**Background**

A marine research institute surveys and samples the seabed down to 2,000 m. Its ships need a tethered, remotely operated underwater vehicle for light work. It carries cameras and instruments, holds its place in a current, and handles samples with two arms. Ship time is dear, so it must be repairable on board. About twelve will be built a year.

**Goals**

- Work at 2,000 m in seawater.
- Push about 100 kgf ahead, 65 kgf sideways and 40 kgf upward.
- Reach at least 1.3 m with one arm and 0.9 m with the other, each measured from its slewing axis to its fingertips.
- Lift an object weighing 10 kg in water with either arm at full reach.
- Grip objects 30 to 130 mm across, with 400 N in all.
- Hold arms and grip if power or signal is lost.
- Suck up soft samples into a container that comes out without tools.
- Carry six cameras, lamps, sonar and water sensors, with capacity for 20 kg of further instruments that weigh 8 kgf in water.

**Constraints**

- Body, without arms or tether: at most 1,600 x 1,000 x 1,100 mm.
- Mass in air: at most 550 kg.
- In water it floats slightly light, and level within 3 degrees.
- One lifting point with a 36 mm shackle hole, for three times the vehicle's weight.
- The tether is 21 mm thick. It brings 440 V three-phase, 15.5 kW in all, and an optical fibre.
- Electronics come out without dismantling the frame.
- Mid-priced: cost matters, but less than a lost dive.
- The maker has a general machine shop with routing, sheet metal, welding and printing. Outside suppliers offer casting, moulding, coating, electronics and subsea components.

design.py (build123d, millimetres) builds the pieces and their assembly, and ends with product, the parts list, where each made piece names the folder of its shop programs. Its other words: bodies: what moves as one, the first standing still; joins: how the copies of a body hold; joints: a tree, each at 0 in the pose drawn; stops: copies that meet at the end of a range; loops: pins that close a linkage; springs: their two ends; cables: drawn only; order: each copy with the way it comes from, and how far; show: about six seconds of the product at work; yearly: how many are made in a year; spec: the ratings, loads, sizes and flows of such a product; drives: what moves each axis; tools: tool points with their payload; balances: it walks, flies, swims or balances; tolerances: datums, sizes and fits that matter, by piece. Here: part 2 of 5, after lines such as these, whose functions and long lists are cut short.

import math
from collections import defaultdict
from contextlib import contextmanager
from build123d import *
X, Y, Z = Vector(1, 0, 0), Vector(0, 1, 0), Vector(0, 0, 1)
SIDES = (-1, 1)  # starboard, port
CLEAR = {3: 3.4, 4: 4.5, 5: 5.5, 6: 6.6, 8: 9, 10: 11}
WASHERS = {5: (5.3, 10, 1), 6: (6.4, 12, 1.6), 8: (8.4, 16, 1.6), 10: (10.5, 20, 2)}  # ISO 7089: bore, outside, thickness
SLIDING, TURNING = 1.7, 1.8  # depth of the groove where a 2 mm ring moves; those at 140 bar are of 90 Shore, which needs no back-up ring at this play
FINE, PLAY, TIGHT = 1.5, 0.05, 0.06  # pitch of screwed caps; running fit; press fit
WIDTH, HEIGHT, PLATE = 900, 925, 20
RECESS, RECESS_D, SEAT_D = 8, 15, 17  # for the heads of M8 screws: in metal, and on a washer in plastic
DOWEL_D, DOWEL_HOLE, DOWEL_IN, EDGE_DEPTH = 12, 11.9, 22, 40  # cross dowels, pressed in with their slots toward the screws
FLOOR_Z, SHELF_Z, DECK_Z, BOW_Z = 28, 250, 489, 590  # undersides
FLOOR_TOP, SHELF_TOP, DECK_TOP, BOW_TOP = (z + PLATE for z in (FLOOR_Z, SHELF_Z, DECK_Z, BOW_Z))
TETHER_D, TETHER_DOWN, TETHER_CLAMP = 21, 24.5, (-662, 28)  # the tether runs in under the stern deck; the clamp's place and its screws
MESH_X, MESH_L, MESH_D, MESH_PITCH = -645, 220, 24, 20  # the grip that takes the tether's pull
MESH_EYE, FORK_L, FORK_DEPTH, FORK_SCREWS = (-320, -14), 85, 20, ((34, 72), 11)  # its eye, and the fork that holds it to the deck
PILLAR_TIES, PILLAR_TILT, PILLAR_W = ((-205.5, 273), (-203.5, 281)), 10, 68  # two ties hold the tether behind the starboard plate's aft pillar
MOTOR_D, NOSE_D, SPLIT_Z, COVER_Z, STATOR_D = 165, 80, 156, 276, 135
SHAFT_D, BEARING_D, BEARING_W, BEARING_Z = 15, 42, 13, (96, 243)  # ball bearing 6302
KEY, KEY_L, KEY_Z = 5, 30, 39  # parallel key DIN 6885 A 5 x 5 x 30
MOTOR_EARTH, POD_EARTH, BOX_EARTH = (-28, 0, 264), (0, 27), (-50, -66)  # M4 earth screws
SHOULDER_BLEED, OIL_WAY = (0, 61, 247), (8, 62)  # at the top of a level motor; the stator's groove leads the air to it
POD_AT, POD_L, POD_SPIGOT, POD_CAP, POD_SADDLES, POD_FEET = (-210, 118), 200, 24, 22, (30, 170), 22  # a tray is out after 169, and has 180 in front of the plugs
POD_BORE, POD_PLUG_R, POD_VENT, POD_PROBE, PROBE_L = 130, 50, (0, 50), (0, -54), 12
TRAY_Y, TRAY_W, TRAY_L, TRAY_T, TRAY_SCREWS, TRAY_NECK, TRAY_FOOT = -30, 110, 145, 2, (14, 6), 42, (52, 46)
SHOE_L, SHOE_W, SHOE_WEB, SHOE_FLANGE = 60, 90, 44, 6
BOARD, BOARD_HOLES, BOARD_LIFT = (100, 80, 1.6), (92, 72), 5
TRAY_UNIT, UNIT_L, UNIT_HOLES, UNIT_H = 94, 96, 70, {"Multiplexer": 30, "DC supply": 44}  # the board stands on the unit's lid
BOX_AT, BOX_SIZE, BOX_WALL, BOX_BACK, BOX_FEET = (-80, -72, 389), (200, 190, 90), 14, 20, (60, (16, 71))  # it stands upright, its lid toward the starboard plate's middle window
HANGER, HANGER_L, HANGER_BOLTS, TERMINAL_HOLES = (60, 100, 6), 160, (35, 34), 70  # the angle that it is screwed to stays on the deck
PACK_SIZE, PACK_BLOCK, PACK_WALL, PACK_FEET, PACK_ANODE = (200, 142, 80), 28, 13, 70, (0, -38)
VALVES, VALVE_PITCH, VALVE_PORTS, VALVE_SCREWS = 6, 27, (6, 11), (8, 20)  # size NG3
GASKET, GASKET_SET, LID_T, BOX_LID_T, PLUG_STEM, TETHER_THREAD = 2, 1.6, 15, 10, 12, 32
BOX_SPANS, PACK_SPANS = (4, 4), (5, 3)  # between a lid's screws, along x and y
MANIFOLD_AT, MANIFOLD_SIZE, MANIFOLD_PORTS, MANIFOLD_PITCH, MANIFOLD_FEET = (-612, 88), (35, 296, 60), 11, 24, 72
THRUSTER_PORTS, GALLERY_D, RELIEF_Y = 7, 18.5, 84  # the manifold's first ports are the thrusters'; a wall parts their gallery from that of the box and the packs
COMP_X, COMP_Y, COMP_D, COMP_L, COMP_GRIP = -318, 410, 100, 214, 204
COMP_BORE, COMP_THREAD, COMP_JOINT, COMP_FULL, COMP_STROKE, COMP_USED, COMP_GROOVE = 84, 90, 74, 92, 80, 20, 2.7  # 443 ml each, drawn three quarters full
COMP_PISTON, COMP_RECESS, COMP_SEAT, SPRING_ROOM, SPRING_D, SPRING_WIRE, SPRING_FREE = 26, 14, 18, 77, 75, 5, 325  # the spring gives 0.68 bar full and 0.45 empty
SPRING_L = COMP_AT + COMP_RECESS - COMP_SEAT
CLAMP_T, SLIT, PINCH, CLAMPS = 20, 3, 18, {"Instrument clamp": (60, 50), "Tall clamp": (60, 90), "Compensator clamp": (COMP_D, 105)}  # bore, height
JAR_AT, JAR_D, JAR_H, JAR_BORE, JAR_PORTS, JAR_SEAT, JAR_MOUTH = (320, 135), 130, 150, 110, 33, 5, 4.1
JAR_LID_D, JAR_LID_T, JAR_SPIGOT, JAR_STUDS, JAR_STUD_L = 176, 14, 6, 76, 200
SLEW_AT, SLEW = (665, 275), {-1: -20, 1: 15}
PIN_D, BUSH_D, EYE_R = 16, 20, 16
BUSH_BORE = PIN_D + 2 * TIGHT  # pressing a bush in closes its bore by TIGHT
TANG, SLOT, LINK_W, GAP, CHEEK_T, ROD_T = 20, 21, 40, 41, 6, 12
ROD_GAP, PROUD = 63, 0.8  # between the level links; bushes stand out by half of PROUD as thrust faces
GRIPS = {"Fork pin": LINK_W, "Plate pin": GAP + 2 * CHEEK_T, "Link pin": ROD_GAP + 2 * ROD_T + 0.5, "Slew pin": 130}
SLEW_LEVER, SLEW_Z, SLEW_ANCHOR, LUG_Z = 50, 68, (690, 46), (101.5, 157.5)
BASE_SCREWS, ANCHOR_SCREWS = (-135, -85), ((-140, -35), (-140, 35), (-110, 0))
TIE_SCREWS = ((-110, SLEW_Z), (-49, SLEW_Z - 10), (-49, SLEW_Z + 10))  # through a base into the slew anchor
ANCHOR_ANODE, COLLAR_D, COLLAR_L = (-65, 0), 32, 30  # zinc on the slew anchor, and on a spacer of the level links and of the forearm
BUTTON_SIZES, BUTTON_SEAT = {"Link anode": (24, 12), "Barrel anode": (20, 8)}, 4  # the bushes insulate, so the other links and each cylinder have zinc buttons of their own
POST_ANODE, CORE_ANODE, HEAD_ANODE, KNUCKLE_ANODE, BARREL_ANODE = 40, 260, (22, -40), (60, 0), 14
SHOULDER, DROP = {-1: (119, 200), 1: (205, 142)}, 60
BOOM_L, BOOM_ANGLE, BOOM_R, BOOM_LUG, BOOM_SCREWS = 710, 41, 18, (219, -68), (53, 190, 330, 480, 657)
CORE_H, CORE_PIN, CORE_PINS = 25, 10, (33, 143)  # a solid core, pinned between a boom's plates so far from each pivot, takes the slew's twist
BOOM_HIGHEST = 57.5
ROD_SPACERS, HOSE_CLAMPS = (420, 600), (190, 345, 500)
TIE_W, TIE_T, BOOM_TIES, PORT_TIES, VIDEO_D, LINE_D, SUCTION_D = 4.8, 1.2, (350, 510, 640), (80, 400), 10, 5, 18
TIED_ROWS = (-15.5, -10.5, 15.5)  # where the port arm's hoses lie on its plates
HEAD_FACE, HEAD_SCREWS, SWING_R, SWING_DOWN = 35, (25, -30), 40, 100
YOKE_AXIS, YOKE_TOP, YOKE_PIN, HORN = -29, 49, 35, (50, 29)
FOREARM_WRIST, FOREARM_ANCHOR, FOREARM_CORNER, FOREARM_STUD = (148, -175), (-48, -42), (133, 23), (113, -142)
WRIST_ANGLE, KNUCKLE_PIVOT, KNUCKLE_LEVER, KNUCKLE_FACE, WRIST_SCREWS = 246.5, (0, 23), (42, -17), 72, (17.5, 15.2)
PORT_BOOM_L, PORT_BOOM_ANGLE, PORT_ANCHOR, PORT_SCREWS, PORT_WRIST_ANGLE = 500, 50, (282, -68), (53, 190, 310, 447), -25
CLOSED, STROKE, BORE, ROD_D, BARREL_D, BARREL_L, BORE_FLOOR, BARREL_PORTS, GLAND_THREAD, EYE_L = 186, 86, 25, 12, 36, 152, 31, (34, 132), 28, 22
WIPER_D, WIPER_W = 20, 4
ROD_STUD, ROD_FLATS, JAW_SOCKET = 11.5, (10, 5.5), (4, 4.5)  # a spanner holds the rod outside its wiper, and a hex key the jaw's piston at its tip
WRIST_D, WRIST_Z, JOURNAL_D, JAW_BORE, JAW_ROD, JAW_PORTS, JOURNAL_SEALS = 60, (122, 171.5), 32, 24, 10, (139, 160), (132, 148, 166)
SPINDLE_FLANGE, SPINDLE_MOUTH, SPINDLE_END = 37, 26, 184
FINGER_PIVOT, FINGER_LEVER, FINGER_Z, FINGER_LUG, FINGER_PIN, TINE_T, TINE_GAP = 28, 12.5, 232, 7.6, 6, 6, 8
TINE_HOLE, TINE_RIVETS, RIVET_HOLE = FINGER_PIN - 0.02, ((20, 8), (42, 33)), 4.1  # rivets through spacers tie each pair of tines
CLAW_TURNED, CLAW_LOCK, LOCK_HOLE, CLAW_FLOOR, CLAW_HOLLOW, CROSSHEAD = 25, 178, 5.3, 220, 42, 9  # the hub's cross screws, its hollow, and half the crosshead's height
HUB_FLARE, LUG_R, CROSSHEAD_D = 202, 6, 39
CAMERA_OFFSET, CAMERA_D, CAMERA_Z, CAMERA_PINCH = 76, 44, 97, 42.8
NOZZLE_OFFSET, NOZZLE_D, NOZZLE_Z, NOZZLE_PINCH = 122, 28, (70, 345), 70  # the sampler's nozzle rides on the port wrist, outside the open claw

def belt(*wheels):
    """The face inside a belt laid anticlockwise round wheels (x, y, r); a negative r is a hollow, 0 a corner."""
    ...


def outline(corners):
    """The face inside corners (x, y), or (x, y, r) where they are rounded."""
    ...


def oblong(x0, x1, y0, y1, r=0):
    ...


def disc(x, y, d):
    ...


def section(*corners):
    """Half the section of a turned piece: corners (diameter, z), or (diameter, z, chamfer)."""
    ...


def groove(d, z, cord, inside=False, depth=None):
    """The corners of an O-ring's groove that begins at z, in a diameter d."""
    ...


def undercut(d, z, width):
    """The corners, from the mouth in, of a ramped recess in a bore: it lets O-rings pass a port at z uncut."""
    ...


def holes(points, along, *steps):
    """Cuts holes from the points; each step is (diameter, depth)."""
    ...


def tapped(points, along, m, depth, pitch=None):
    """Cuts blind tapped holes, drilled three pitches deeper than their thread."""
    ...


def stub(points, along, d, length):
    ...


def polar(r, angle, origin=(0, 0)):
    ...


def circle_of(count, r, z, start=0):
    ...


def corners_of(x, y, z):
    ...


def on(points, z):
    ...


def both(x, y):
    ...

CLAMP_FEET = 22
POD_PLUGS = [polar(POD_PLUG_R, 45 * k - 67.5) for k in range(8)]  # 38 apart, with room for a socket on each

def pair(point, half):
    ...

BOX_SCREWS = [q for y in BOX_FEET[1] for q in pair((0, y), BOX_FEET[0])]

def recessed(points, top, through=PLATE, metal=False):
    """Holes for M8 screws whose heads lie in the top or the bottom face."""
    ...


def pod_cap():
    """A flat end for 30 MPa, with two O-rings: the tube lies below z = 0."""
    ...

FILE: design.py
def make_connector_cap():
    with BuildPart() as p:
        add(pod_cap())
        holes(on(POD_PLUGS, POD_CAP), -Z, (12, 14), (10.3, POD_CAP + POD_SPIGOT))
        tapped(on(pair((0, TRAY_SCREWS[1]), TRAY_SCREWS[0]), -POD_SPIGOT), Z, 5, 11)
        tapped(on([POD_EARTH, POD_PROBE], -POD_SPIGOT), Z, 4, 9)
    return p.part


TRAY_HOLES = pair((0, TRAY_UNIT), UNIT_HOLES / 2)


def make_tray():
    """It lies along y from its foot, which is screwed to the connector cap."""
    t, (width, foot) = TRAY_T, TRAY_FOOT
    with BuildPart() as p:
        extrude(Plane.YZ * outline([(0, foot), (0, 0, 2 * t), (TRAY_NECK, 0), (TRAY_NECK, t), (t, t, t), (t, foot)]), width / 2, both=True)
        extrude(oblong(-TRAY_W / 2, TRAY_W / 2, TRAY_NECK, TRAY_L, 3), t)
        holes(on(TRAY_HOLES, 0), Z, (CLEAR[5], t))
        holes([(side * TRAY_SCREWS[0], 0, TRAY_SCREWS[1] - TRAY_Y) for side in SIDES], Y, (CLEAR[5], t))
    return p.part


def make_heat_shoe():
    """Under the tray's far end: it lies on the tube's wall in heat paste, and carries the unit's weight and its 50 W, at 0.2 K/W."""
    web, flange = SHOE_WEB / 2, TRAY_Y - SHOE_FLANGE
    half = [(SHOE_W / 2, TRAY_Y), (SHOE_W / 2, flange), (web, flange, 8.5), (web, -POD_BORE / 2)]
    with BuildPart() as p:
        extrude(outline(half + [(-x, *rest) for x, *rest in half[::-1]]) & disc(0, 0, POD_BORE - PLAY), SHOE_L / 2, both=True)
        holes(on(pair((0, TRAY_Y), UNIT_HOLES / 2), 0), -Y, (CLEAR[5], SHOE_FLANGE))
    return p.part


def make_board():
    with BuildPart() as p:
        extrude(oblong(-BOARD[0] / 2, BOARD[0] / 2, -BOARD[1] / 2, BOARD[1] / 2), BOARD[2])
        holes(corners_of(BOARD_HOLES[0] / 2, BOARD_HOLES[1] / 2, 0), Z, (3.2, BOARD[2]))
    return p.part


def lid_screws(size, wall, spans):
    x, y = (size[0] - wall) / 2, (size[1] - wall) / 2
    along_x = [(x * (2 * k / spans[0] - 1), side * y) for k in range(1, spans[0]) for side in SIDES]
    along_y = [(side * x, y * (2 * k / spans[1] - 1)) for k in range(1, spans[1]) for side in SIDES]
    return along_x + along_y + [q[:2] for q in corners_of(x - 1.5, y - 1.5, 0)]


BOX_LID_SCREWS, PACK_LID_SCREWS = lid_screws(BOX_SIZE, BOX_WALL, BOX_SPANS), lid_screws(PACK_SIZE, PACK_WALL, PACK_SPANS)


def rim_of(size, inset=0, r=8):
    return oblong(inset - size[0] / 2, size[0] / 2 - inset, inset - size[1] / 2, size[1] / 2 - inset, r)


def cover(size, wall, screwed, thickness, is_gasket=False):
    with BuildPart() as p:
        extrude(rim_of(size), thickness)
        if is_gasket:
            extrude(rim_of(size, wall, 12), thickness, mode=Mode.SUBTRACT)
        holes(on(screwed, 0), Z, (CLEAR[5], thickness))
    return p.part


BOX_PLUGS = [((side * BOX_SIZE[0] / 2, 19 * k - 62, 36 if k % 2 else 68), X * side) for side in SIDES for k in range(5)]  # in a zigzag up each end wall
BOX_GLAND, BOX_OIL = ((side * BOX_SIZE[0] / 2, 52, 52) for side in (1, -1))
BOX_FIBRE, LID_BLEED, LID_DRAIN = 5, (23, 78), (23, -70)  # the optical plug; the room's top and bottom


def make_junction_box():
    """y runs up, and z from its back to its lid."""
    height = BOX_SIZE[2]
    with BuildPart() as p:
        extrude(rim_of(BOX_SIZE), height)
        extrude(Pos(0, 0, BOX_BACK) * rim_of(BOX_SIZE, BOX_WALL, 12), height, mode=Mode.SUBTRACT)
        tapped(on(BOX_LID_SCREWS, height), -Z, 5, 11)
        tapped(on(BOX_SCREWS, 0), Z, 8, 12)
        tapped(on(both(0, TERMINAL_HOLES), BOX_BACK), -Z, 5, 9)
        tapped([(*BOX_EARTH, BOX_BACK)], -Z, 4, 9)
        for point, out in BOX_PLUGS:
            holes([point], -out, (12, BOX_WALL))
        holes([BOX_GLAND], -X, (TETHER_THREAD, BOX_WALL))
        holes([BOX_OIL], X, (8, BOX_WALL))
    return p.part


def make_box_hanger():
    """An angle along z: x runs to port under the deck, and y down the box's back."""
    width, height, t = HANGER
    with BuildPart() as p:
        extrude(outline([(0, 0), (width, 0), (width, t), (t, t), (t, height), (0, height)]), HANGER_L / 2, both=True)
        holes([(HANGER_BOLTS[1], 0, side * HANGER_BOLTS[0]) for side in SIDES], Y, (CLEAR[8], t))
        holes([(0, DECK_Z - BOX_AT[2] - y, x) for x, y in BOX_SCREWS], X, (CLEAR[8], t))
    return p.part


def make_box_gasket():
    return cover(BOX_SIZE, BOX_WALL, BOX_LID_SCREWS, GASKET, True)


def make_box_lid():
    """The oil is drained and filled through a coupling at its foot, and bled at its top."""
    with BuildPart() as p:
        add(cover(BOX_SIZE, BOX_WALL, BOX_LID_SCREWS, BOX_LID_T))
        for point, m in ((LID_BLEED, 5), (LID_DRAIN, 20)):
            holes([(*point, 0)], Z, (m, BOX_LID_T))
    return p.part


VALVE_X = [(k - (VALVES - 1) / 2) * VALVE_PITCH for k in range(VALVES)]
PACK_PORTS = [x + side * VALVE_PORTS[0] for x in VALVE_X for side in SIDES]
PACK_PLUG, PACK_OIL, PACK_BLEED = (-40, 55), (20, 55), (65, 55)


def make_valve_pack():
    """A manifold with its oil-filled room: pressure and tank galleries run along x, and each valve's two lines go straight out of the back."""
    length, height, depth = PACK_SIZE
    with BuildPart() as p:
        extrude(rim_of(PACK_SIZE), depth)
        extrude(Pos(0, 0, PACK_BLOCK) * rim_of(PACK_SIZE, PACK_WALL, 12), depth, mode=Mode.SUBTRACT)
        tapped(on(PACK_LID_SCREWS, depth), -Z, 5, 11)
        for side in SIDES:
            holes(on(both(side * length / 2, VALVE_PORTS[1]), PACK_BLOCK / 2), X * -side, (12, 14), (10.3, length / 2))
        holes([(x, side * VALVE_PORTS[1], PACK_BLOCK) for x in VALVE_X for side in SIDES], -Z, (4.5, PACK_BLOCK / 2))
        holes([(x, 0, 0) for x in PACK_PORTS], Z, (6, 8), (5, PACK_BLOCK))
        tapped([(x + side * VALVE_SCREWS[0], side * VALVE_SCREWS[1], PACK_BLOCK) for x in VALVE_X for side in SIDES], -Z, 4, 9.5)
        tapped(on(pair((0, -height / 2), PACK_FEET), PACK_BLOCK / 2), Y, 8, 20)
        tapped([(*PACK_ANODE, 0)], Z, 8, 14)
        for (x, z), m in ((PACK_PLUG, 12), (PACK_OIL, 8), (PACK_BLEED, 5)):
            holes([(x, height / 2, z)], -Y, (m, PACK_WALL))
    return p.part


def make_pack_gasket():
    return cover(PACK_SIZE, PACK_WALL, PACK_LID_SCREWS, GASKET, True)


def make_pack_lid():
    with BuildPart() as p:
        add(cover(PACK_SIZE, PACK_WALL, PACK_LID_SCREWS, LID_T))
        tapped(corners_of(BOARD_HOLES[0] / 2, BOARD_HOLES[1] / 2, 0), Z, 3, 7)
    return p.part


MANIFOLD_Y = [(k - (MANIFOLD_PORTS - 1) / 2) * MANIFOLD_PITCH for k in range(MANIFOLD_PORTS)]
GALLERY_Z, GALLERY_L = MANIFOLD_SIZE[2] - 20, [MANIFOLD_SIZE[1] / 2 - side * last + 4.5 for side, last in zip(SIDES, MANIFOLD_Y[THRUSTER_PORTS - 1:])]


def make_oil_manifold():
    """Two galleries that don't meet, each with its fill coupling and relief valve: a leak at a thruster's shaft can't drain the boxes."""
    width, length, height = MANIFOLD_SIZE
    with BuildPart() as p:
        extrude(oblong(-width / 2, width / 2, -length / 2, length / 2, 4), height)
        holes([(0, y, height) for y in MANIFOLD_Y], -Z, (8, 10), (6.8, 20))
        for side, depth in zip(SIDES, GALLERY_L):
            holes([(0, side * length / 2, GALLERY_Z)], Y * -side, (20, 14), (GALLERY_D, depth))
            with Locations(Plane((0, side * (length / 2 - depth), GALLERY_Z), z_dir=Y * -side)):  # the drill's point
                Cone(GALLERY_D / 2, 0, 0.3 * GALLERY_D, align=(Align.CENTER, Align.CENTER, Align.MIN), mode=Mode.SUBTRACT)
        holes(on(both(width / 2, RELIEF_Y), GALLERY_Z), -X, (12, width / 2 - 4))
        tapped(on(both(0, MANIFOLD_FEET), 0), Z, 8, 20)
    return p.part


def make_compensator_body():
    """The oil's cup; its clamp grips the end wall, and leaves the bore round."""
    floor = COMP_FULL + COMP_STROKE + COMP_PISTON
    with BuildPart() as p:
        revolve(section((COMP_D, COMP_JOINT, 0.5), (COMP_D, COMP_L, 2), (8, COMP_L), (8, floor), (COMP_BORE, floor), (COMP_BORE, COMP_FULL + 3), (COMP_BORE + 2, COMP_FULL), (COMP_THREAD - 1.6, COMP_FULL),
                        (COMP_THREAD - 1.6, COMP_JOINT + 14), (COMP_THREAD, COMP_JOINT + 14), (COMP_THREAD, COMP_JOINT, 0.5)), Axis.Z)
    return p.part


def make_compensator_piston():
    """Its ring is squeezed by a tenth, so that it slides under the spring."""
    d = COMP_BORE - 0.2
    with BuildPart() as p:
        revolve(section((SPRING_ROOM, 0, 0.5), (d, 0, 0.5), *[(min(ring_d, d), z) for ring_d, z in groove(COMP_BORE, 17, 3, depth=COMP_GROOVE)], (d, COMP_PISTON, 1), (0, COMP_PISTON), (0, COMP_RECESS), (SPRING_ROOM, COMP_RECESS)), Axis.Z)
    return p.part


def make_compensator_cap():
    """The spring's cup. The sea comes in through its end wall, where a dipstick on the piston reads the oil's level."""
    with BuildPart() as p:
        revolve(section((COMP_D, 0, 2), (COMP_D, COMP_JOINT, 0.5), (COMP_THREAD - 2.4, COMP_JOINT), (COMP_THREAD - 2.4, COMP_JOINT + 3), (COMP_THREAD, COMP_JOINT + 3, 0.9), (COMP_THREAD, COMP_JOINT + 13, 0.9),
                        (COMP_BORE, COMP_JOINT + 13), (COMP_BORE, COMP_FULL, 0.5), (SPRING_ROOM, COMP_FULL, 0.5), (SPRING_ROOM, COMP_SEAT), (10, COMP_SEAT), (10, 10), (66, 10), (72, 0)), Axis.Z)
    return p.part


def make_compensator_spring():
    with BuildPart() as p:
        revolve(section((SPRING_D - 2 * SPRING_WIRE, 0), (SPRING_D, 0), (SPRING_D, SPRING_L), (SPRING_D - 2 * SPRING_WIRE, SPRING_L)), Axis.Z)
    return p.part


def split_ring(y, d, up):
    """Cuts the bore and the slit of a clamp at y, with the pinch screw's hole across its ears."""
    extrude(disc(0, y, d), CLAMP_T, both=True, mode=Mode.SUBTRACT)
    extrude(oblong(-SLIT / 2, SLIT / 2, y, y + up * (d / 2 + 30)), CLAMP_T, both=True, mode=Mode.SUBTRACT)
    holes([(15, y + up * (d / 2 + PINCH), 0)], -X, (CLEAR[6], 15), (6, 30))


def clamp(kind):
    d, height = CLAMPS[kind]
    neck = d / 2 + 11.7
    with BuildPart() as p:
        extrude(belt((-d / 2 - 6, 4 - height, 4), (d / 2 + 6, 4 - height, 4), (0, 0, d / 2 + 10), (19.5, neck, -4.5), (12, d / 2 + 23, 3), (-12, d / 2 + 23, 3), (-19.5, neck, -4.5), (0, 0, d / 2 + 10)), CLAMP_T / 2, both=True)
        split_ring(0, d, 1)
        tapped(on(pair((0, -height), CLAMP_FEET), 0), Y, 8, 20)
    return p.part


def make_instrument_clamp():
    return clamp("Instrument clamp")


def make_tall_clamp():
    return clamp("Tall clamp")


def make_compensator_clamp():
    return clamp("Compensator clamp")


def make_sample_jar():
    """It stands in a seat in the floor; with the lid lifted, it comes out by hand between the arms."""
    with BuildPart() as p:
        revolve(section((0, 0), (JAR_D, 0, 1), (JAR_D, JAR_H, 1), (JAR_BORE, JAR_H, JAR_MOUTH), (JAR_BORE, 30), (0, 30)), Axis.Z)
    return p.part


def make_jar_lid():
    """Two wing nuts press its O-ring into the jar's chamfer; it lifts off with its hoses on."""
    with BuildPart() as p:
        revolve(section((0, -JAR_SPIGOT), (JAR_BORE - 0.5, -JAR_SPIGOT, 1), (JAR_BORE - 0.5, 0), (JAR_LID_D, 0, 0.5), (JAR_LID_D, JAR_LID_T, 2), (0, JAR_LID_T)), Axis.Z)
        holes(on(pair((0, 0), JAR_PORTS), JAR_LID_T), -Z, (20, JAR_LID_T + JAR_SPIGOT))
        holes(on(both(0, JAR_STUDS), 0), Z, (CLEAR[8], JAR_LID_T))
    return p.part


def make_nozzle():
    with BuildPart() as p:
        stub([(0, 0, NOZZLE_Z[0])], Z, NOZZLE_D, NOZZLE_Z[1] - NOZZLE_Z[0])
        holes([(0, 0, NOZZLE_Z[0])], Z, (SUCTION_D, NOZZLE_Z[1]))
        tapped([(0, 0, NOZZLE_Z[0])], Z, 20, 17)
    return p.part


def make_pan_plate():
    with BuildPart() as p:
        extrude(oblong(-30, 30, -55, 55, 12), PLATE)
        recessed(pair((0, 0), 15), True, metal=True)
        recessed(both(0, 42), False, metal=True)
    return p.part


def make_tilt_plate():
    with BuildPart() as p:
        extrude(oblong(-35, 35, -38, 38, 12), PLATE)
        recessed(pair((0, 0), 20), True, metal=True)
        recessed(both(0, CLAMP_FEET), False, metal=True)
    return p.part


# ---------------------------------------------------------------- arms: pivots lie along z

# The seat of the zinc button on each kind of link, and the way out of it
BUTTONS = {"post": ((POST_ANODE, FLOOR_TOP + GRIPS["Slew pin"], 0), Y), "core": ((CORE_ANODE, CORE_H / 2, 0), Y), "head": ((*HEAD_ANODE, -LINK_W / 2), -Z),
           "knuckle": ((*KNUCKLE_ANODE, -LINK_W / 2), -Z), "barrel": ((-EYE_R, 0, BARREL_ANODE), -X)}


def button_hole(kind):
    """Its thread is left bare, so that the screw bonds the zinc to the link."""
    point, out = BUTTONS[kind]
    tapped([point], -out, 4, 7.5)


def make_arm_base():
    """It stands between floor and shelf, and its lug carries the slew pin"""
    low, high = LUG_Z
    with BuildPart() as p:
        extrude(outline([(-155, FLOOR_TOP), (-36, FLOOR_TOP), (-36, low, 8.5), (20, low), (20, high), (-36, high, 8.5), (-36, SHELF_Z), (-155, SHELF_Z)]), LINK_W / 2, both=True)
        extrude(oblong(-135, -62, 90, 208, 20), LINK_W, both=True, mode=Mode.SUBTRACT)
        holes([(0, high, 0)], -Y, (BUSH_D, high - low))
        tapped([(x, FLOOR_TOP, 0) for x in BASE_SCREWS], Y, 8, 26)
        tapped([(x, SHELF_Z, 0) for x in BASE_SCREWS], -Y, 8, 26)
        holes(on(TIE_SCREWS, LINK_W / 2), -Z, (CLEAR[8], LINK_W))
    return p.part


def make_slew_anchor():
    """A beam between the arms' bases, so that the slew cylinders push against metal and not against the floor"""
    end, axis = SLEW_AT[1] - LINK_W / 2, SLEW_AT[0] - SLEW_ANCHOR[0]
    half = [(18, 64, 18), (-25, 64, 20), (axis - 36, 100, 30), (axis - 36, end), (axis - 155, end), (axis - 155, 228, 9), (-105, 190, 30), (-105, 50, 12), (-154, 50, 12)]
    with BuildPart() as p:
        extrude(outline(half + [(x, -y, *r) for x, y, *r in half[::-1]]), LINK_W / 2, both=True)
        for side in SIDES:
            tapped([(axis + x, side * end, z - SLEW_Z) for x, z in TIE_SCREWS], Y * -side, 8, 22)
        extrude(oblong(-20, 30, -80, 80), SLOT / 2, both=True, mode=Mode.SUBTRACT)
        holes(on(both(0, SLEW_ANCHOR[1]), LINK_W / 2), -Z, (PIN_D, LINK_W))
        holes(on(ANCHOR_SCREWS, LINK_W / 2), -Z, (8, LINK_W))
        tapped([(*ANCHOR_ANODE, LINK_W / 2)], -Z, 8, 14)
    return p.part


def slew_post(side, chin):
    """Its jaws take the base's lug, its foot the slew cylinder, and its nose the boom, the level links and the shoulder cylinder."""
    (u, h), low, high, top = SHOULDER[side], LUG_Z[0] - 0.5, LUG_Z[1] + 0.5, FLOOR_TOP + GRIPS["Slew pin"]
    fork = [(-20, FLOOR_TOP), (65, FLOOR_TOP), (65, SLEW_Z - SLOT / 2), (11, SLEW_Z - SLOT / 2, 8.5), (11, SLEW_Z + SLOT / 2, 8.5), (65, SLEW_Z + SLOT / 2), (65, 88, 8.5)]
    nose = [*chin, (u + 19, h - DROP - (10 if side < 0 else 20), 19), (u + 19, h - DROP + 19, 19), (u - 11, h - DROP + 19, 11), (u - 11, h - 18, 11), (u + 18, h - 18, 18), (u + 18, h + 18, 18), (u - 8, h + 18, 18), (70, top, 20)]
    jaws = [(-20, top), (-20, high), (68, high, 8.5), (68, low, 8.5), (-20, low)]
    with BuildPart() as p:
        extrude(outline(fork + nose + jaws), LINK_W / 2, both=True)
        for face in SIDES:
            extrude(Pos(0, 0, face * 16) * oblong(-30, 85, 0, 250), face * 5, mode=Mode.SUBTRACT)
        extrude(Plane.YZ.offset(u - 19) * oblong(40, h - DROP + 34, -SLOT / 2, SLOT / 2, 8.5), 60, mode=Mode.SUBTRACT)
        holes([(u, h, LINK_W / 2)], -Z, (BUSH_D, LINK_W))
        holes([(u, h - DROP, LINK_W / 2)], -Z, (PIN_D, LINK_W))
        holes([(0, FLOOR_TOP, 0)], Y, (PIN_D, top))
        holes([(SLEW_LEVER, FLOOR_TOP, 0)], Y, (PIN_D, low - FLOOR_TOP))
        button_hole("post")
    return p.part


def make_slew_post():
    return slew_post(-1, [(100, 88, 20)])


def make_port_slew_post():
    """Its nose reaches further, and hangs lower, beyond the slew cylinder."""
    return slew_post(1, [(130, 88, 20), (160, 62, 30)])


def core_pins(length):
    return sorted([*CORE_PINS, *(length - x for x in CORE_PINS)])


def boom(length, lugs, screws):
    waist = -BOOM_R - 30
    with BuildPart() as p:
        extrude(belt((0, 0, BOOM_R), (lugs[0][0] - 70, waist, -30), *[(x, y, 20) for x, y in lugs], (lugs[-1][0] + 70, waist, -30), (length, 0, BOOM_R)), CHEEK_T)
        holes(on([(0, 0), (length, 0), *lugs], 0), Z, (PIN_D, CHEEK_T))
        holes([(x, 0, 0) for x in screws], Z, (CLEAR[8], CHEEK_T))
        holes([(x, 0, 0) for x in core_pins(length)], Z, (CORE_PIN, CHEEK_T))
    return p.part


def make_boom_plate():
    return boom(BOOM_L, [BOOM_LUG], BOOM_SCREWS)


def make_port_boom_plate():
    return boom(PORT_BOOM_L, [BOOM_LUG, PORT_ANCHOR], PORT_SCREWS)


def core(length, screws):
    """With the plates it makes one closed section. Its round ends reach as near to the pivots as the links there allow."""
    pins = core_pins(length)
    with BuildPart() as p:
        extrude(belt((pins[0], 0, CORE_H / 2), (pins[-1], 0, CORE_H / 2)), GAP / 2, both=True)
        holes([(x, 0, GAP / 2) for x in pins], -Z, (CORE_PIN - 0.02, GAP))
        for side in SIDES:
            tapped([(x, 0, side * GAP / 2) for x in screws], Z * -side, 8, 13)
        button_hole("core")
    return p.part


def make_boom_core():
    return core(BOOM_L, BOOM_SCREWS)


def make_port_boom_core():
    return core(PORT_BOOM_L, PORT_SCREWS)


def make_level_link():
    """With the boom it makes a parallelogram, which keeps the head upright."""
    with BuildPart() as p:
        extrude(belt((0, 0, EYE_R), (35, -30, -20), (BOOM_L - 35, -30, -20), (BOOM_L, 0, EYE_R), (BOOM_L - 35, 30, -20), (35, 30, -20)), ROD_T)
        holes([(0, 0, 0), (BOOM_L, 0, 0)], Z, (BUSH_D, ROD_T))
        holes([(x, 0, 0) for x in ROD_SPACERS], Z, (CLEAR[8], ROD_T))
        holes([(x, 0, 0) for x in HOSE_CLAMPS], Z, (6, ROD_T))
    return p.part


def make_hose_clamp():
    """A bar on a foot: the hoses lie behind it."""
    with BuildPart() as p:
        extrude(Pos(0, 0, 4) * oblong(-10, 10, -10, 68, 10), 8)
        extrude(oblong(-10, 10, -10, 10, 4) & oblong(-10, 10, -10, 68, 10), 4)
        holes([(0, 0, 0)], Z, (CLEAR[6], 12))
    return p.part


def make_arm_head():
    """Its back is hollowed between the eyes, for the end of the raised boom's core."""
    hollow = polar(CORE_PINS[0], 180 + BOOM_HIGHEST)
    with BuildPart() as p:
        extrude(belt((0, -DROP, BOOM_R), (HEAD_FACE - 14, -DROP - 4, 14), (HEAD_FACE, 40, 0), (5, 28, 12), (0, 0, BOOM_R), (*hollow, -CORE_H / 2 - 1.5)), LINK_W / 2, both=True)
        holes([(0, 0, LINK_W / 2)], -Z, (BUSH_D, LINK_W))
        holes([(0, -DROP, LINK_W / 2)], -Z, (PIN_D, LINK_W))
        holes([(-20, y, 0) for y in HEAD_SCREWS], X, (CLEAR[8], HEAD_FACE + 20), (RECESS_D, HEAD_FACE + 2))
        button_hole("head")
    return p.part


CHEEK_MID = (LINK_W + SLOT) / 4  # where a set screw bears on a flush pin


def make_yoke():
    """It is pinned to the swing actuator's shaft, and carries the elbow and its cylinder."""
    with BuildPart() as p:
        extrude(belt((0, 0, 16), (29, 3, -12), (*HORN, 17), (YOKE_AXIS + 19, YOKE_TOP - 3, 3), (YOKE_AXIS - 17, YOKE_TOP - 3, 3), (YOKE_AXIS - 5, 25, 12)), LINK_W / 2, both=True)
        extrude(oblong(17, 80, -30, 60), SLOT / 2, both=True, mode=Mode.SUBTRACT)
        holes([(0, 0, LINK_W / 2)], -Z, (BUSH_D, LINK_W))
        holes([(*HORN, LINK_W / 2)], -Z, (PIN_D, LINK_W))
        holes([(YOKE_AXIS, YOKE_TOP, 0)], -Y, (25, 26))
        holes([(YOKE_AXIS, YOKE_PIN, LINK_W / 2)], -Z, (8, LINK_W))
        holes([(HORN[0], HORN[1] + 18, CHEEK_MID)], -Y, (5, 18))
        holes([(YOKE_AXIS - 22, YOKE_PIN, CHEEK_MID)], X, (5, 22))
    return p.part


def make_forearm_plate():
    with BuildPart() as p:
        extrude(belt((*FOREARM_ANCHOR, 24), (0, -55, -15), (*FOREARM_WRIST, 22), (*FOREARM_CORNER, 24), (-50, 12, 20)), CHEEK_T)
        holes(on([(0, 0), FOREARM_ANCHOR, FOREARM_WRIST], 0), Z, (PIN_D, CHEEK_T))
        holes([(*FOREARM_CORNER, 0)], Z, (CLEAR[8], CHEEK_T))
        holes([(*FOREARM_STUD, 0)], Z, (6, CHEEK_T))
    return p.part


def make_forearm_brace():
    joints = [(0, 0), FOREARM_WRIST, FOREARM_CORNER]
    with BuildPart() as p:
        extrude(belt(*[(x, y, 17) for x, y in joints]), 2)
        extrude(belt(*[(x, y, 11) for x, y in joints]), 2, mode=Mode.SUBTRACT)
        extrude(belt((*FOREARM_CORNER, 2.5), (24, -50, 2.5)), 2)
        stub(on(joints[:2], 0), Z, 32, 2)
        stub(on([FOREARM_CORNER, FOREARM_STUD], 0), Z, 23, 2)
        holes(on(joints[:2], 0), Z, (25, 2))
        holes([(*FOREARM_CORNER, 0)], Z, (CLEAR[8], 2))
        holes([(*FOREARM_STUD, 0)], Z, (CLEAR[6], 2))
    return p.part


def make_knuckle():
    """x is the wrist's axis."""
    with BuildPart() as p:
        extrude(belt((*KNUCKLE_PIVOT, 18), (14, -3, -10), (*KNUCKLE_LEVER, 17), (KNUCKLE_FACE - 3, -27, 3), (KNUCKLE_FACE - 3, 27, 3)), LINK_W / 2, both=True)
        extrude(oblong(-30, KNUCKLE_FACE - 11, -50, 50), SLOT / 2, both=True, mode=Mode.SUBTRACT)
        holes([(*KNUCKLE_PIVOT, LINK_W / 2)], -Z, (BUSH_D, LINK_W))
        holes([(*KNUCKLE_LEVER, LINK_W / 2)], -Z, (PIN_D, LINK_W))
        holes([(KNUCKLE_LEVER[0], KNUCKLE_LEVER[1] - 18, CHEEK_MID)], Y, (5, 18))
        tapped([(KNUCKLE_FACE, y, z) for y, z, _ in corners_of(*WRIST_SCREWS, 0)], -X, 5, 12)
        button_hole("knuckle")
    return p.part


def centre_hole(z, inward):
    """For the tailstock, from the axis out."""
    return [(0, z + inward * 2.6), (3, z)]


LONG_PINS = ("Link pin", "Slew pin")


def pin(kind):
    """A headed pin with the groove for a clip DIN 6799 12."""
    d, end = PIN_D - PLAY, -GRIPS[kind] - 0.1
    with BuildPart() as p:
        revolve(section(*(centre_hole(end - 4, 1) if kind in LONG_PINS else [(0, end - 4)]), (d, end - 4, 1), (d, end - 1.5), (12, end - 1.5), (12, end), (d, end), (d, 0), (24, 0, 0.3), (24, 3, 1), (0, 3)), Axis.Z)
    return p.part


def make_fork_pin():
    return pin("Fork pin")


def make_plate_pin():
    return pin("Plate pin")


def make_link_pin():
    return pin("Link pin")


def make_slew_pin():
    return pin("Slew pin")

def bush(length):
    """Of phenolic laminate, which runs in seawater and makes no cell with the aluminium."""
    with BuildPart() as p:
        revolve(section((BUSH_BORE, -length / 2, 0.3), (BUSH_D + TIGHT, -length / 2, 0.5), (BUSH_D + TIGHT, length / 2, 0.5), (BUSH_BORE, length / 2, 0.3)), Axis.Z)
    return p.part


def make_eye_bush():
    return bush(TANG + PROUD)


def make_pivot_bush():
    return bush(LINK_W + PROUD)


def make_cheek_bush():
    return bush((LINK_W - SLOT + PROUD) / 2)


def make_link_bush():
    """Pressed into a level link; its flange keeps the link off the boom."""
    flange = (ROD_GAP - LINK_W) / 2 - 0.2
    with BuildPart() as p:
        revolve(section((BUSH_BORE, -flange), (24, -flange, 0.5), (24, 0), (BUSH_D + TIGHT, 0), (BUSH_D + TIGHT, ROD_T, 0.5), (BUSH_BORE, ROD_T, 0.3)), Axis.Z)
    return p.part


def make_spacer_sleeve():
    with BuildPart() as p:
        revolve(section((PIN_D + 0.2, 0), (24, 0, 0.5), (24, (GAP - SLOT) / 2, 0.5), (PIN_D + 0.2, (GAP - SLOT) / 2)), Axis.Z)
    return p.part


def spacer(length):
    with BuildPart() as p:
        revolve(section((0, -length / 2), (16, -length / 2, 0.5), (16, length / 2, 0.5), (0, length / 2)), Axis.Z)
        for side in SIDES:
            tapped([(0, 0, side * length / 2)], Z * -side, 8, 14.5)
    return p.part


def make_plate_spacer():
    return spacer(GAP)


def make_link_spacer():
    return spacer(ROD_GAP)


# ---------------------------------------------------------------- cylinder, closed: z from its tail eye, whose pin lies along y

def barrel_blank():
    with BuildPart() as p:
        revolve(section((0, -EYE_R - 0.5), (2 * EYE_R, -EYE_R - 0.5), (2 * EYE_R, 24), (BARREL_D, 24, 1), (BARREL_D, BARREL_L, 0.5), (GLAND_THREAD, BARREL_L, 0.3), (GLAND_THREAD, 142.5), (GLAND_THREAD - 1.6, 142.5), (GLAND_THREAD - 1.6, 141.5),
                        (BORE, 139.5), *undercut(BORE, BARREL_PORTS[1], 6), (BORE, BORE_FLOOR + 1), (BORE - 0.5, BORE_FLOOR + 1), (BORE - 0.5, BORE_FLOOR), (0, BORE_FLOOR)), Axis.Z)
    return p.part


def make_barrel():
    with BuildPart() as p:
        add(barrel_blank())
        for side in SIDES:
            extrude(Plane.XZ.offset(side * TANG / 2) * oblong(-20, 20, -20, 24), side * 10, mode=Mode.SUBTRACT)
        extrude(Plane.XZ * (oblong(-20, 20, -20, 0) - disc(0, 0, 2 * EYE_R + 0.4)), TANG, both=True, mode=Mode.SUBTRACT)
        holes([(0, TANG / 2, 0)], -Y, (BUSH_D, TANG))
        holes([(BARREL_D / 2, 0, z) for z in BARREL_PORTS], -X, (6, 9))
        button_hole("barrel")
    return p.part


ROD_SHOULDER = CLOSED - EYE_L
FLATS_Z = ROD_SHOULDER - 1.5 - ROD_FLATS[1], ROD_SHOULDER - 1.5


def rod_blank():
    d, shoulder, tip = ROD_D - PLAY, ROD_SHOULDER, ROD_SHOULDER + ROD_STUD
    with BuildPart() as p:
        revolve(section((0, BORE_FLOOR), (19, BORE_FLOOR, 0.5), (19, 35), (BORE - PLAY, 35, 0.5), *groove(BORE, 38, 2, depth=SLIDING), (BORE - PLAY, 43, 0.5), (d, 43), (d, shoulder - 1.2), (d - 0.8, shoulder), (7.8, shoulder), (7.8, shoulder + 2.5),
                        (10, shoulder + 2.5, 0.9), (10, tip, 1), *centre_hole(tip, -1)[::-1]), Axis.Z)
    return p.part


def make_piston_rod():
    with BuildPart() as p:
        add(rod_blank())
        for side in SIDES:
            extrude(Plane.XZ.offset(side * ROD_FLATS[0] / 2) * oblong(-ROD_D, ROD_D, *FLATS_Z), side * 2, mode=Mode.SUBTRACT)
    return p.part


def make_gland():
    """Its nose stops the piston; it holds the rod's seal and wiper."""
    nose = 43 + STROKE
    with BuildPart() as p:
        revolve(section((ROD_D, nose, 0.6), (19, nose, 0.3), (19, 135), (BORE - PLAY, 135, 0.5), *groove(BORE, 136.5, 2), (BORE - PLAY, 143), (GLAND_THREAD, 143, 0.9), (GLAND_THREAD, 150, 0.9), (GLAND_THREAD - 2.4, 150),
                        (GLAND_THREAD - 2.4, BARREL_L), (34, BARREL_L, 0.3), (34, 157, 0.8), (WIPER_D, 157, 0.3), (WIPER_D, 157 - WIPER_W), (ROD_D, 157 - WIPER_W), *groove(ROD_D, 145, 2, True, SLIDING)), Axis.Z)
        holes(circle_of(2, 13, 157), -Z, (3, 2.5))  # for a pin spanner
    return p.part


def make_rod_eye():
    with BuildPart() as p:
        extrude(belt((0, 0, EYE_R), (-EYE_L, 9, 0), (-EYE_L, -9, 0)), TANG / 2, both=True)
        holes([(0, 0, TANG / 2)], -Z, (BUSH_D, TANG))
        holes([(-EYE_L, 0, 0)], X, (10, EYE_L))
    return p.part


# ---------------------------------------------------------------- wrist and claw: z along the wrist, from its pitch pivot

def make_wrist_housing():
    """Of bronze: it is the spindle's plain bearing, and the rotary joint for the jaw's oil."""
    back, front = WRIST_Z
    with BuildPart() as p:
        revolve(section((WRIST_D, back, 0.5), (WRIST_D, front, 2), (JOURNAL_D, front, 0.5), *[q for z in JAW_PORTS[::-1] for q in undercut(JOURNAL_D, z, 5)],
                        (JOURNAL_D, back + 9.6), (JOURNAL_D + 1, back + 8.2), (SPINDLE_FLANGE + 0.4, back + 8.2), (SPINDLE_FLANGE + 0.4, back, 0.3)), Axis.Z)
        holes(corners_of(*WRIST_SCREWS, front), -Z, (CLEAR[5], front - back), (9, front - KNUCKLE_FACE - 90))
        holes([(-WRIST_D / 2, 0, z) for z in JAW_PORTS], X, (6, 7), (5, WRIST_D / 2))
    return p.part


def make_spindle():
    """The motor's tongue turns it; inside, it is the jaw's cylinder."""
    back, d = WRIST_Z[0] + 0.1, JOURNAL_D - PLAY
    rings = sorted([groove(JOURNAL_D, z, 2, depth=TURNING) for z in JOURNAL_SEALS] + [[(d, z - 2), (d - 2, z - 2), (d - 2, z + 2), (d, z + 2)] for z in JAW_PORTS], key=lambda q: q[0][1])
    with BuildPart() as p:
        revolve(section((0, back), (SPINDLE_FLANGE, back, 0.5), (SPINDLE_FLANGE, back + 8, 0.3), (d, back + 8), *[q for ring in rings for q in ring], (d, SPINDLE_END, 0.8), (SPINDLE_MOUTH, SPINDLE_END, 0.3),
                        (SPINDLE_MOUTH, 172.5), (JAW_BORE, 169), *undercut(JAW_BORE, JAW_PORTS[1], 4), (JAW_BORE, 137), (0, 137)), Axis.Z)
        extrude(Pos(0, 0, back) * oblong(-20, 20, -4, 4), 6, mode=Mode.SUBTRACT)
        holes([(-JOURNAL_D / 2, 0, z) for z in JAW_PORTS], X, (3, 8))
        for x, y, z in circle_of(4, JOURNAL_D / 2, CLAW_LOCK, CLAW_TURNED):
            holes([(x, y, z)], (-x, -y, 0), (LOCK_HOLE, 6))
    return p.part


JAW_TRAVEL = (-2, 4.8)  # shut, open


JAW_TIP, JAW_PILOT = FINGER_Z + CROSSHEAD, (4.2, 6.5)  # the broach's pilot hole, whose mouth takes the tailstock


def jaw_piston_blank():
    d, back, shoulder, (pilot, depth) = JAW_ROD - PLAY, 137 - JAW_TRAVEL[0], FINGER_Z - CROSSHEAD, JAW_PILOT
    with BuildPart() as p:
        revolve(section((0, back), (16, back, 0.5), (16, back + 4), (JAW_BORE - PLAY, back + 4, 0.5), *groove(JAW_BORE, back + 7, 2, depth=SLIDING), (JAW_BORE - PLAY, 157 - JAW_TRAVEL[1], 0.5), (d, 157 - JAW_TRAVEL[1]),
                        (d, shoulder - 1.2), (d - 0.8, shoulder), (6.2, shoulder), (6.2, shoulder + 2.5), (8, shoulder + 2.5, 0.8), (8, JAW_TIP, 0.8),
                        (5, JAW_TIP), (pilot, JAW_TIP - 0.7), (pilot, JAW_TIP - depth), (0, JAW_TIP - depth - 0.18 * pilot)), Axis.Z)
    return p.part


def make_jaw_piston():
    with BuildPart() as p:
        add(jaw_piston_blank())
        with BuildSketch(Plane.XY.offset(JAW_TIP)):
            RegularPolygon(JAW_SOCKET[0] / 2, 6, major_radius=False)
        extrude(amount=-JAW_SOCKET[1], mode=Mode.SUBTRACT)
    return p.part


def cross(arm, r):
    """A cross of four arms, FINGER_LUG wide, with r in its inside corners."""
    half = FINGER_LUG / 2
    quarter = [(arm, -half), (arm, half), (half, half, r)]
    return outline([(*tuple(Vector(x, y).rotate(Axis.Z, 90 * k))[:2], *bend) for k in range(4) for x, y, *bend in quarter])


def claw_hub_blank():
    reach, top, pilot = 2 * (FINGER_PIVOT + LUG_R), FINGER_Z + LUG_R + 1, SPINDLE_MOUTH - PLAY
    with BuildPart() as p:
        revolve(section((JAW_ROD, 157, 0.6), (18, 157, 0.3), (18, 163), (JAW_BORE - PLAY, 163, 0.5), *groove(JAW_BORE, 165, 2), (JAW_BORE - PLAY, 173), (pilot, 173, 0.5), (pilot, SPINDLE_END), (38, SPINDLE_END, 1),
                        (38, HUB_FLARE), (reach, FINGER_Z - LUG_R), (reach, top, 2), (CLAW_HOLLOW, top, 2), (CLAW_HOLLOW, CLAW_FLOOR), (JAW_ROD + 2, CLAW_FLOOR), (JAW_ROD + 2, 195), (JAW_ROD, 195),
                        *groove(JAW_ROD, 159, 2, True, SLIDING)), Axis.Z)
    return p.part


def make_claw_hub():
    """It slips into the spindle as its gland, and four cross screws carry the oil's thrust and the roll's torque; four lugs carry the fingers."""
    with BuildPart() as p:
        add(claw_hub_blank())
        extrude(Pos(0, 0, HUB_FLARE + 6) * (disc(0, 0, 90) - cross(FINGER_PIVOT + LUG_R + 5, 8.5)), 40, mode=Mode.SUBTRACT)
        for k in range(4):
            holes([(*polar(FINGER_LUG / 2, 90 * k + 90, polar(FINGER_PIVOT, 90 * k)), FINGER_Z)], polar(1, 90 * k - 90), (FINGER_PIN + 0.1, FINGER_LUG))
        for x, y, z in circle_of(4, SPINDLE_MOUTH / 2, CLAW_LOCK):
            holes([(x, y, z)], (-x, -y, 0), (5, 10))
    return p.part


def crosshead_blank():
    (back, front), (low, high) = ((FINGER_Z - half, FINGER_Z + half) for half in (CROSSHEAD, (FINGER_PIN + 0.1) / 2))
    root = 2 * (FINGER_PIVOT - FINGER_LEVER) - FINGER_PIN - 1
    with BuildPart() as p:
        revolve(section((8, back), (CROSSHEAD_D, back, 0.5), (CROSSHEAD_D, low), (root, low), (root, high), (CROSSHEAD_D, high), (CROSSHEAD_D, front, 0.5), (8, front)), Axis.Z)
    return p.part


def make_crosshead():
    with BuildPart() as p:
        add(crosshead_blank())
        extrude(Pos(0, 0, FINGER_Z) * cross(CROSSHEAD_D / 2 + 4, 2.6), CROSSHEAD + 1, both=True, mode=Mode.INTERSECT)
    return p.part


def make_tine():
    """Its pivot is the origin; x points away from the claw's axis and y toward the tip."""
    with BuildPart() as p:
        with BuildSketch():
            with BuildLine():
                Line((-FINGER_LEVER, -5), (2, -7.5))
                ThreePointArc((2, -7.5), (54, 60), (3, 122))
                Line((3, 122), (2, 119))
                ThreePointArc((2, 119), (43, 60), (1, 7.5))
                Line((1, 7.5), (-FINGER_LEVER, 5))
                ThreePointArc((-FINGER_LEVER, 5), (-FINGER_LEVER - 5, 0), (-FINGER_LEVER, -5))
            make_face()
        extrude(amount=TINE_T)
        holes([(0, 0, 0), (-FINGER_LEVER, 0, 0)], Z, (TINE_HOLE, TINE_T))
        holes(on(TINE_RIVETS, 0), Z, (RIVET_HOLE, TINE_T))
    return p.part


def wrist_bracket(offset, d, pinch_y, waist):
    """Two slit rings: one on the wrist's motor, one on what it carries."""
    with BuildPart() as p:
        extrude(belt((0, 0, WRIST_D / 2 + 7), *waist, (0, offset, d / 2 + 7), *[(-x, y, r) for x, y, r in waist[::-1]]), CLAMP_T / 2, both=True)
        for y, bore in ((0, WRIST_D), (offset, d)):
            extrude(disc(0, y, bore), CLAMP_T, both=True, mode=Mode.SUBTRACT)
        extrude(oblong(-SLIT / 2, SLIT / 2, 0, offset), CLAMP_T, both=True, mode=Mode.SUBTRACT)
        holes([(15, pinch_y, 0)], -X, (CLEAR[6], 15), (6, 30))
    return p.part


def make_camera_bracket():
    return wrist_bracket(CAMERA_OFFSET, CAMERA_D, CAMERA_PINCH, [(19.5, 37, -4.5), (19.5, 48.5, -4.5)])


def make_nozzle_bracket():
    return wrist_bracket(NOZZLE_OFFSET, NOZZLE_D, NOZZLE_PINCH, [(19.5, 37, -4.5), (19.5, NOZZLE_OFFSET - 17, -4.5)])


# ---------------------------------------------------------------- bought parts

def rounds(*steps, bore=0):
    """A stack of cylinders (diameter, from, to)."""
    with BuildPart() as p:
        for d, z0, z1 in steps:
            stub([(0, 0, z0)], Z, d, z1 - z0)
        if bore:
            holes([(0, 0, min(s[1] for s in steps))], Z, (bore, 500))
    return p.part


def ring(inner, outer, z0, z1, edge=0.5):
    with BuildPart() as p:
        revolve(section((inner, z0, edge), (outer, z0, edge), (outer, z1, edge), (inner, z1, edge)), Axis.Z)
    return p.part


def race(d):
    """The row of balls, as a ridge on a diameter d."""
    return [(d, 3), (d + 12, 3), (d + 12, BEARING_W - 3), (d, BEARING_W - 3)]


def make_inner_ring():
    with BuildPart() as p:
        revolve(section((SHAFT_D, 0, 1), (23.6, 0), *race(23.6), (23.6, BEARING_W), (SHAFT_D, BEARING_W, 1)), Axis.Z)
    return p.part


def make_outer_ring():
    with BuildPart() as p:
        revolve(section((BEARING_D, 0, 1), (23.7, 0), *race(23.7), (23.7, BEARING_W), (BEARING_D, BEARING_W, 1)), Axis.Z)
    return p.part


def make_screw(name):
    """A sems screw is a cap screw with its washer captive, for plastic: an M8 is tightened to 2 N m, which puts 9 MPa under the washer."""
    kind, (d, length) = name.split()[0], map(int, name.split("M")[-1].split("x"))
    shank, key = [(0, -length), (d, -length, 0.12 * d)], {3: 2.5, 4: 3, 5: 4, 6: 5, 8: 6, 10: 8}[d]
    if kind in ("Cap", "Sems"):
        head, top = {3: 5.5, 4: 7, 5: 8.5, 6: 10, 8: 13}[d], d
        rim = [(d, 0), (head, 0), (head, top, d / 10)]
        if kind == "Sems":
            _, outside, thickness = WASHERS[d]
            rim[:1] = [(d, -thickness), (outside, -thickness), (outside, 0)]
    elif kind == "Button":
        head, top, key = {5: 9.5, 6: 10.5, 8: 14}[d], 0.55 * d, key - 1
        rim = [(d, 0), (head, 0), (head, 0.15 * top), (0.85 * head, 0.55 * top), (0.5 * head, top)]
    elif kind == "Set":
        top, key, rim = 0, d / 2, [(d, 0)]
    else:
        top, key, rim = 0, key - 1, [(d, -0.62 * d), (2.24 * d, 0)]
    with BuildPart() as p:
        revolve(section(*shank, *rim, (0, top)), Axis.Z)
        with BuildSketch(Plane.XY.offset(top)):
            RegularPolygon(key / 2, 6, major_radius=False)
        extrude(amount=-0.45 * d, mode=Mode.SUBTRACT)
    return p.part


def make_o_ring(name):
    bore, cord = map(float, name.split()[-1].split("x"))
    with BuildPart() as p:
        Torus((bore + cord) / 2, cord / 2)
    return p.part


def lock_nut(m, flats, height, collar, top):
    with BuildPart() as p:
        add(nut(m, flats, height))
        stub([(0, 0, height)], Z, collar, top - height)
        holes([(0, 0, 0)], Z, (m, top))
    return p.part


def nut(m, flats, height):
    with BuildPart() as p:
        with BuildSketch():
            RegularPolygon(flats / 2, 6, major_radius=False)
        extrude(amount=height)
        holes([(0, 0, 0)], Z, (m, height))
    return p.part


def make_wing_nut():
    with BuildPart() as p:
        revolve(section((0, 0), (16, 0), (12.8, 10.4), (0, 10.4)), Axis.Z)
        for side in SIDES:
            extrude(Plane.XZ * outline([(side * 6, 3), (side * 20, 15), (side * 18, 20.8), (side * 13, 20.8), (side * 5, 10)]), 1.6, both=True)
        holes([(0, 0, 0)], Z, (8, 10.4))
    return p.part


def make_rivet():
    grip = TINE_GAP + 2 * TINE_T
    with BuildPart() as p:
        revolve(section((0, 2.4), (3, 2), (5.5, 1.1), (7, 0), (4, 0), (4, -grip), (7, -grip), (5.5, -grip - 1.1), (3, -grip - 2), (0, -grip - 2.4)), Axis.Z)
    return p.part


def cable_tie(*wheels):
    """A band drawn tight round what lies in wheels (x, y, r), with its head on top."""
    with BuildPart() as p:
        extrude(belt(*[(x, y, r + TIE_T) for x, y, r in wheels]) - belt(*wheels), TIE_W / 2, both=True)
        x, y, r = max(wheels, key=lambda wheel: wheel[1] + wheel[2])
        with Locations((x, y + r + 2.5)):
            Box(6, 4, TIE_W + 2)
    return p.part


PLATE_OUT = GAP / 2 + CHEEK_T
ON_EDGE = GAP / 2 + CHEEK_T / 2  # a lead that lies on a boom plate's top edge


def make_boom_tie():
    """Round the long boom and the wrist camera's cable."""
    return cable_tie((-PLATE_OUT, -BOOM_R, 0), (PLATE_OUT, -BOOM_R, 0), (ON_EDGE, BOOM_R + VIDEO_D / 2, VIDEO_D / 2), (-PLATE_OUT, BOOM_R, 0))


def make_tether_tie():
    """Round the pillar, and the tether that crosses behind it aslant; y runs inboard."""
    half, r = PILLAR_W / 2, TETHER_D / 2
    return cable_tie((-half, -PLATE, 0), (half, -PLATE, 0), (half, 0, 0), (half / 2, r, r), (-half / 2, r, r), (-half, 0, 0))


def make_mesh_grip():
    """A woven sleeve along x, which tightens as it is pulled; its wires run on beside the tether to a thimble, which fills the fork."""
    reach, offset = MESH_EYE[0] - MESH_X, MESH_EYE[1]
    opening = Face(Wire.make_polygon([(-8.5, 0), (0, -7), (8.5, 0), (0, 7)]))
    with BuildPart() as p:
        stub([(0, 0, 0)], X, MESH_D, MESH_L)
        for k in range(2, 2 * MESH_L // MESH_PITCH - 1):
            for turn in (0, 90):
                extrude(Pos(k * MESH_PITCH / 2, 0) * Rot(turn + k % 2 * 45, 0, 0) * opening, MESH_D, both=True, mode=Mode.SUBTRACT)
        stub([(MESH_L - 10, 0, 0)], X, MESH_D + 3, 10)
        stub([(MESH_L - 9, offset, 0)], X, 6, reach - MESH_L + 9)
        stub([(reach, offset - TANG / 2, 0)], Y, 28, TANG)
        holes([(reach, offset - TANG / 2, 0)], Y, (PIN_D + 0.2, TANG))
        holes([(0, 0, 0)], X, (TETHER_D, MESH_L))
    return p.part


def button(d, height):
    return unit(ring(CLEAR[4], d, 0, height), ((0, 0, height), -Z, 8, height - BUTTON_SEAT))


def make_leak_probe():
    """Its two electrodes reach down to 1 over the tube's bottom."""
    with BuildPart() as p:
        add(block(-8, 8, -5, 6, 0, PROBE_L, 1))
        stub(on(pair((0, -5), 3), PROBE_L - 3), -Y, 2, POD_BORE / 2 + POD_PROBE[1] - 6)
        holes([(0, 0, 0)], Z, (CLEAR[4], PROBE_L))
    return p.part


def make_port_tie():
    """Round both plates of the short boom, the hoses on their faces and the suction hose on their top."""
    hoses, (low, *_, high) = PLATE_OUT + LINE_D / 2, TIED_ROWS
    return cable_tie((-hoses, low, LINE_D / 2), (hoses, low, LINE_D / 2), (ON_EDGE, BOOM_R + SUCTION_D / 2, SUCTION_D / 2), (-hoses, high, LINE_D / 2))


def washer(m):
    bore, outside, thickness = WASHERS[m]
    return rounds((outside, 0, thickness), bore=bore)


def dowel(d, length):
    with BuildPart() as p:
        revolve(section((0, 0), (d, 0, d / 10), (d, length, d / 10), (0, length)), Axis.Z)
    return p.part


def make_clip():
    with BuildPart() as p:
        extrude(disc(0, 0, 23) - disc(0, 0, 12), 1.3)
        extrude(oblong(-12, 0, -5, 5), 1.3, mode=Mode.SUBTRACT)
    return p.part


def make_cross_dowel():
    """The slots in its ends lie along its thread."""
    with BuildPart() as p:
        Cylinder(DOWEL_D / 2, PLATE)
        chamfer(p.edges().filter_by(GeomType.CIRCLE), 0.6)
        holes([(-DOWEL_D / 2, 0, 0)], X, (8, DOWEL_D))
        with Locations(*[(0, 0, side * PLATE / 2) for side in SIDES]):
            Box(DOWEL_D + 1, 1.6, 4, mode=Mode.SUBTRACT)
    return p.part


def eye_bolt():
    with BuildPart() as p:
        add(rounds((10, -30, 0), (25, 0, 6)))
        with Locations(Location((0, 0, 22), (90, 0, 0))):
            Torus(17.5, 5)
    return p.part


def elbow(m, stem, d, height, reach, bore):
    """A screwed fitting whose hose or lead leaves along x."""
    with BuildPart() as p:
        add(rounds((m, -stem, 0), (d, 0, height)))
        stub([(0, 0, height - d / 2)], X, 0.75 * d, reach)
        if bore:
            holes([(0, 0, -stem)], Z, (bore, stem + height - d / 2 + bore / 2 + 0.3))
            holes([(0, 0, height - d / 2)], X, (bore - 0.2, reach))
    return p.part


ELBOWS = {"Hose elbow": (6, 6, 10, 11, 12, 3), "Taper elbow": (6, 5, 10, 11, 12, 3), "Oil elbow": (8, 8, 14, 18, 17, 4), "Long oil elbow": (8, 16, 14, 18, 17, 4), "Supply elbow": (12, 12, 18, 22, 20, 7),
          "Angled connector": (12, PLUG_STEM, 22, 26, 32, 0), "Suction elbow": (20, 14, 28, 34, 36, 15), "Tether gland": (TETHER_THREAD, PLUG_STEM, 46, 48, 62, 0)}
ELBOWS |= {"Angled power connector": ELBOWS["Angled connector"], "Restrictor": ELBOWS["Hose elbow"], "Fine restrictor": ELBOWS["Hose elbow"]}
ORIFICES = {"Restrictor": 0.35, "Fine restrictor": 0.2}  # a pair of them, one each way, passes 8.5 and 2.8 ml/s at 140 bar


def restrictor(kind):
    _, stem, *_, bore = ELBOWS[kind]
    with BuildPart() as p:
        add(elbow(*ELBOWS[kind]))
        stub([(0, 0, -stem)], Z, bore, 1)
        holes([(0, 0, -stem)], Z, (ORIFICES[kind], 1))
    return p.part


def make_connector():
    return rounds((12, -PLUG_STEM, 0), (22, 0, 6), (20, 6, 26), (14, 26, 36))


def make_stator():
    with BuildPart() as p:
        revolve(section((84, 154, 3), (124, 154, 4), (124, 168), (STATOR_D + 0.08, 168, 0.5), (STATOR_D + 0.08, 222, 0.8), (124, 222), (124, 237, 4), (84, 237, 3), (84, 222), (75, 222), (75, 168), (84, 168)), Axis.Z)
        extrude(oblong(-OIL_WAY[0] / 2, OIL_WAY[0] / 2, OIL_WAY[1] + 0.2, STATOR_D), SPLIT_Z + STATOR_D, mode=Mode.SUBTRACT)
    return p.part


def make_key():
    with BuildPart() as p:
        extrude(Plane.YZ.offset(SHAFT_D / 2 - 3) * oblong(-KEY / 2, KEY / 2, KEY_Z - KEY_L / 2, KEY_Z + KEY_L / 2, KEY / 2), KEY)
    return p.part


def unit(body, *sockets):
    """A bought unit with its tapped holes, each (point, along, thread, depth)."""
    with BuildPart() as p:
        add(body)
        for point, along, m, depth in sockets:
            holes([point], along, (m, depth))
    return p.part


def block(x0, x1, y0, y1, z0, z1, r=3):
    with BuildPart() as p:
        extrude(Pos(0, 0, z0) * oblong(x0, x1, y0, y1, r), z1 - z0)
    return p.part


def camera(d, back, front):
    """A housing with its glass port toward +z and its connector behind."""
    with BuildPart() as p:
        revolve(section((0, back - 30), (18, back - 30, 2), (18, back), (d, back, 3), (d, front - 18), (d + 6, front - 18, 1), (d + 6, front, 2), (d - 12, front), (d - 18, front - 5), (0, front - 5)), Axis.Z)
    return p.part


def lamp(front):
    """A housing on a swivel boss, which stands toward +y."""
    with BuildPart() as p:
        revolve(section((0, -100), (16, -100, 2), (28, -75), (28, -35), (62, -28), (62, front - 18), (70, front - 18, 1), (70, front, 2), (54, front), (44, front - 8), (0, front - 8)), Axis.Z)
        stub([(0, 0, 0)], Y, 26, LAMP_BOSS)
    return p.part


LAMP_BOSS = 40


def make_wrist_camera():
    with BuildPart() as p:
        revolve(section((0, -175), (12, -175, 1), (20, -150), (20, -105), (14, -100), (14, -60), (CAMERA_D, -55), (CAMERA_D, 18), (54, 18, 2), (54, 42, 3), (36, 42), (30, 38), (0, 38)), Axis.Z)
    return p.part


def make_suction_pump():
    with BuildPart() as p:
        add(rounds((66, 0, 110), (90, 110, 150)))
        stub([(0, 0, 128)], -Y, 26, 70)
        stub([(0, 0, 60)], Y, 16, 50)
    return p.part


def make_valve():
    with BuildPart() as p:
        extrude(oblong(-12, 12, -26, 26, 2), 27)
        stub([(0, -48, 14)], Y, 22, 96)
        holes([(side * VALVE_SCREWS[0], side * VALVE_SCREWS[1], 0) for side in SIDES], Z, (CLEAR[4], 27))
    return p.part


def make_terminal_rail():
    with BuildPart() as p:
        add(block(-17, 17, -TERMINAL_HOLES - 6, TERMINAL_HOLES + 6, 0, 3))
        with GridLocations(1, 8, 1, 16):
            Box(44, 7, 42, align=(Align.CENTER, Align.CENTER, Align.MIN))
        holes(on(both(0, TERMINAL_HOLES), 0), Z, (CLEAR[5], 3))
    return p.part
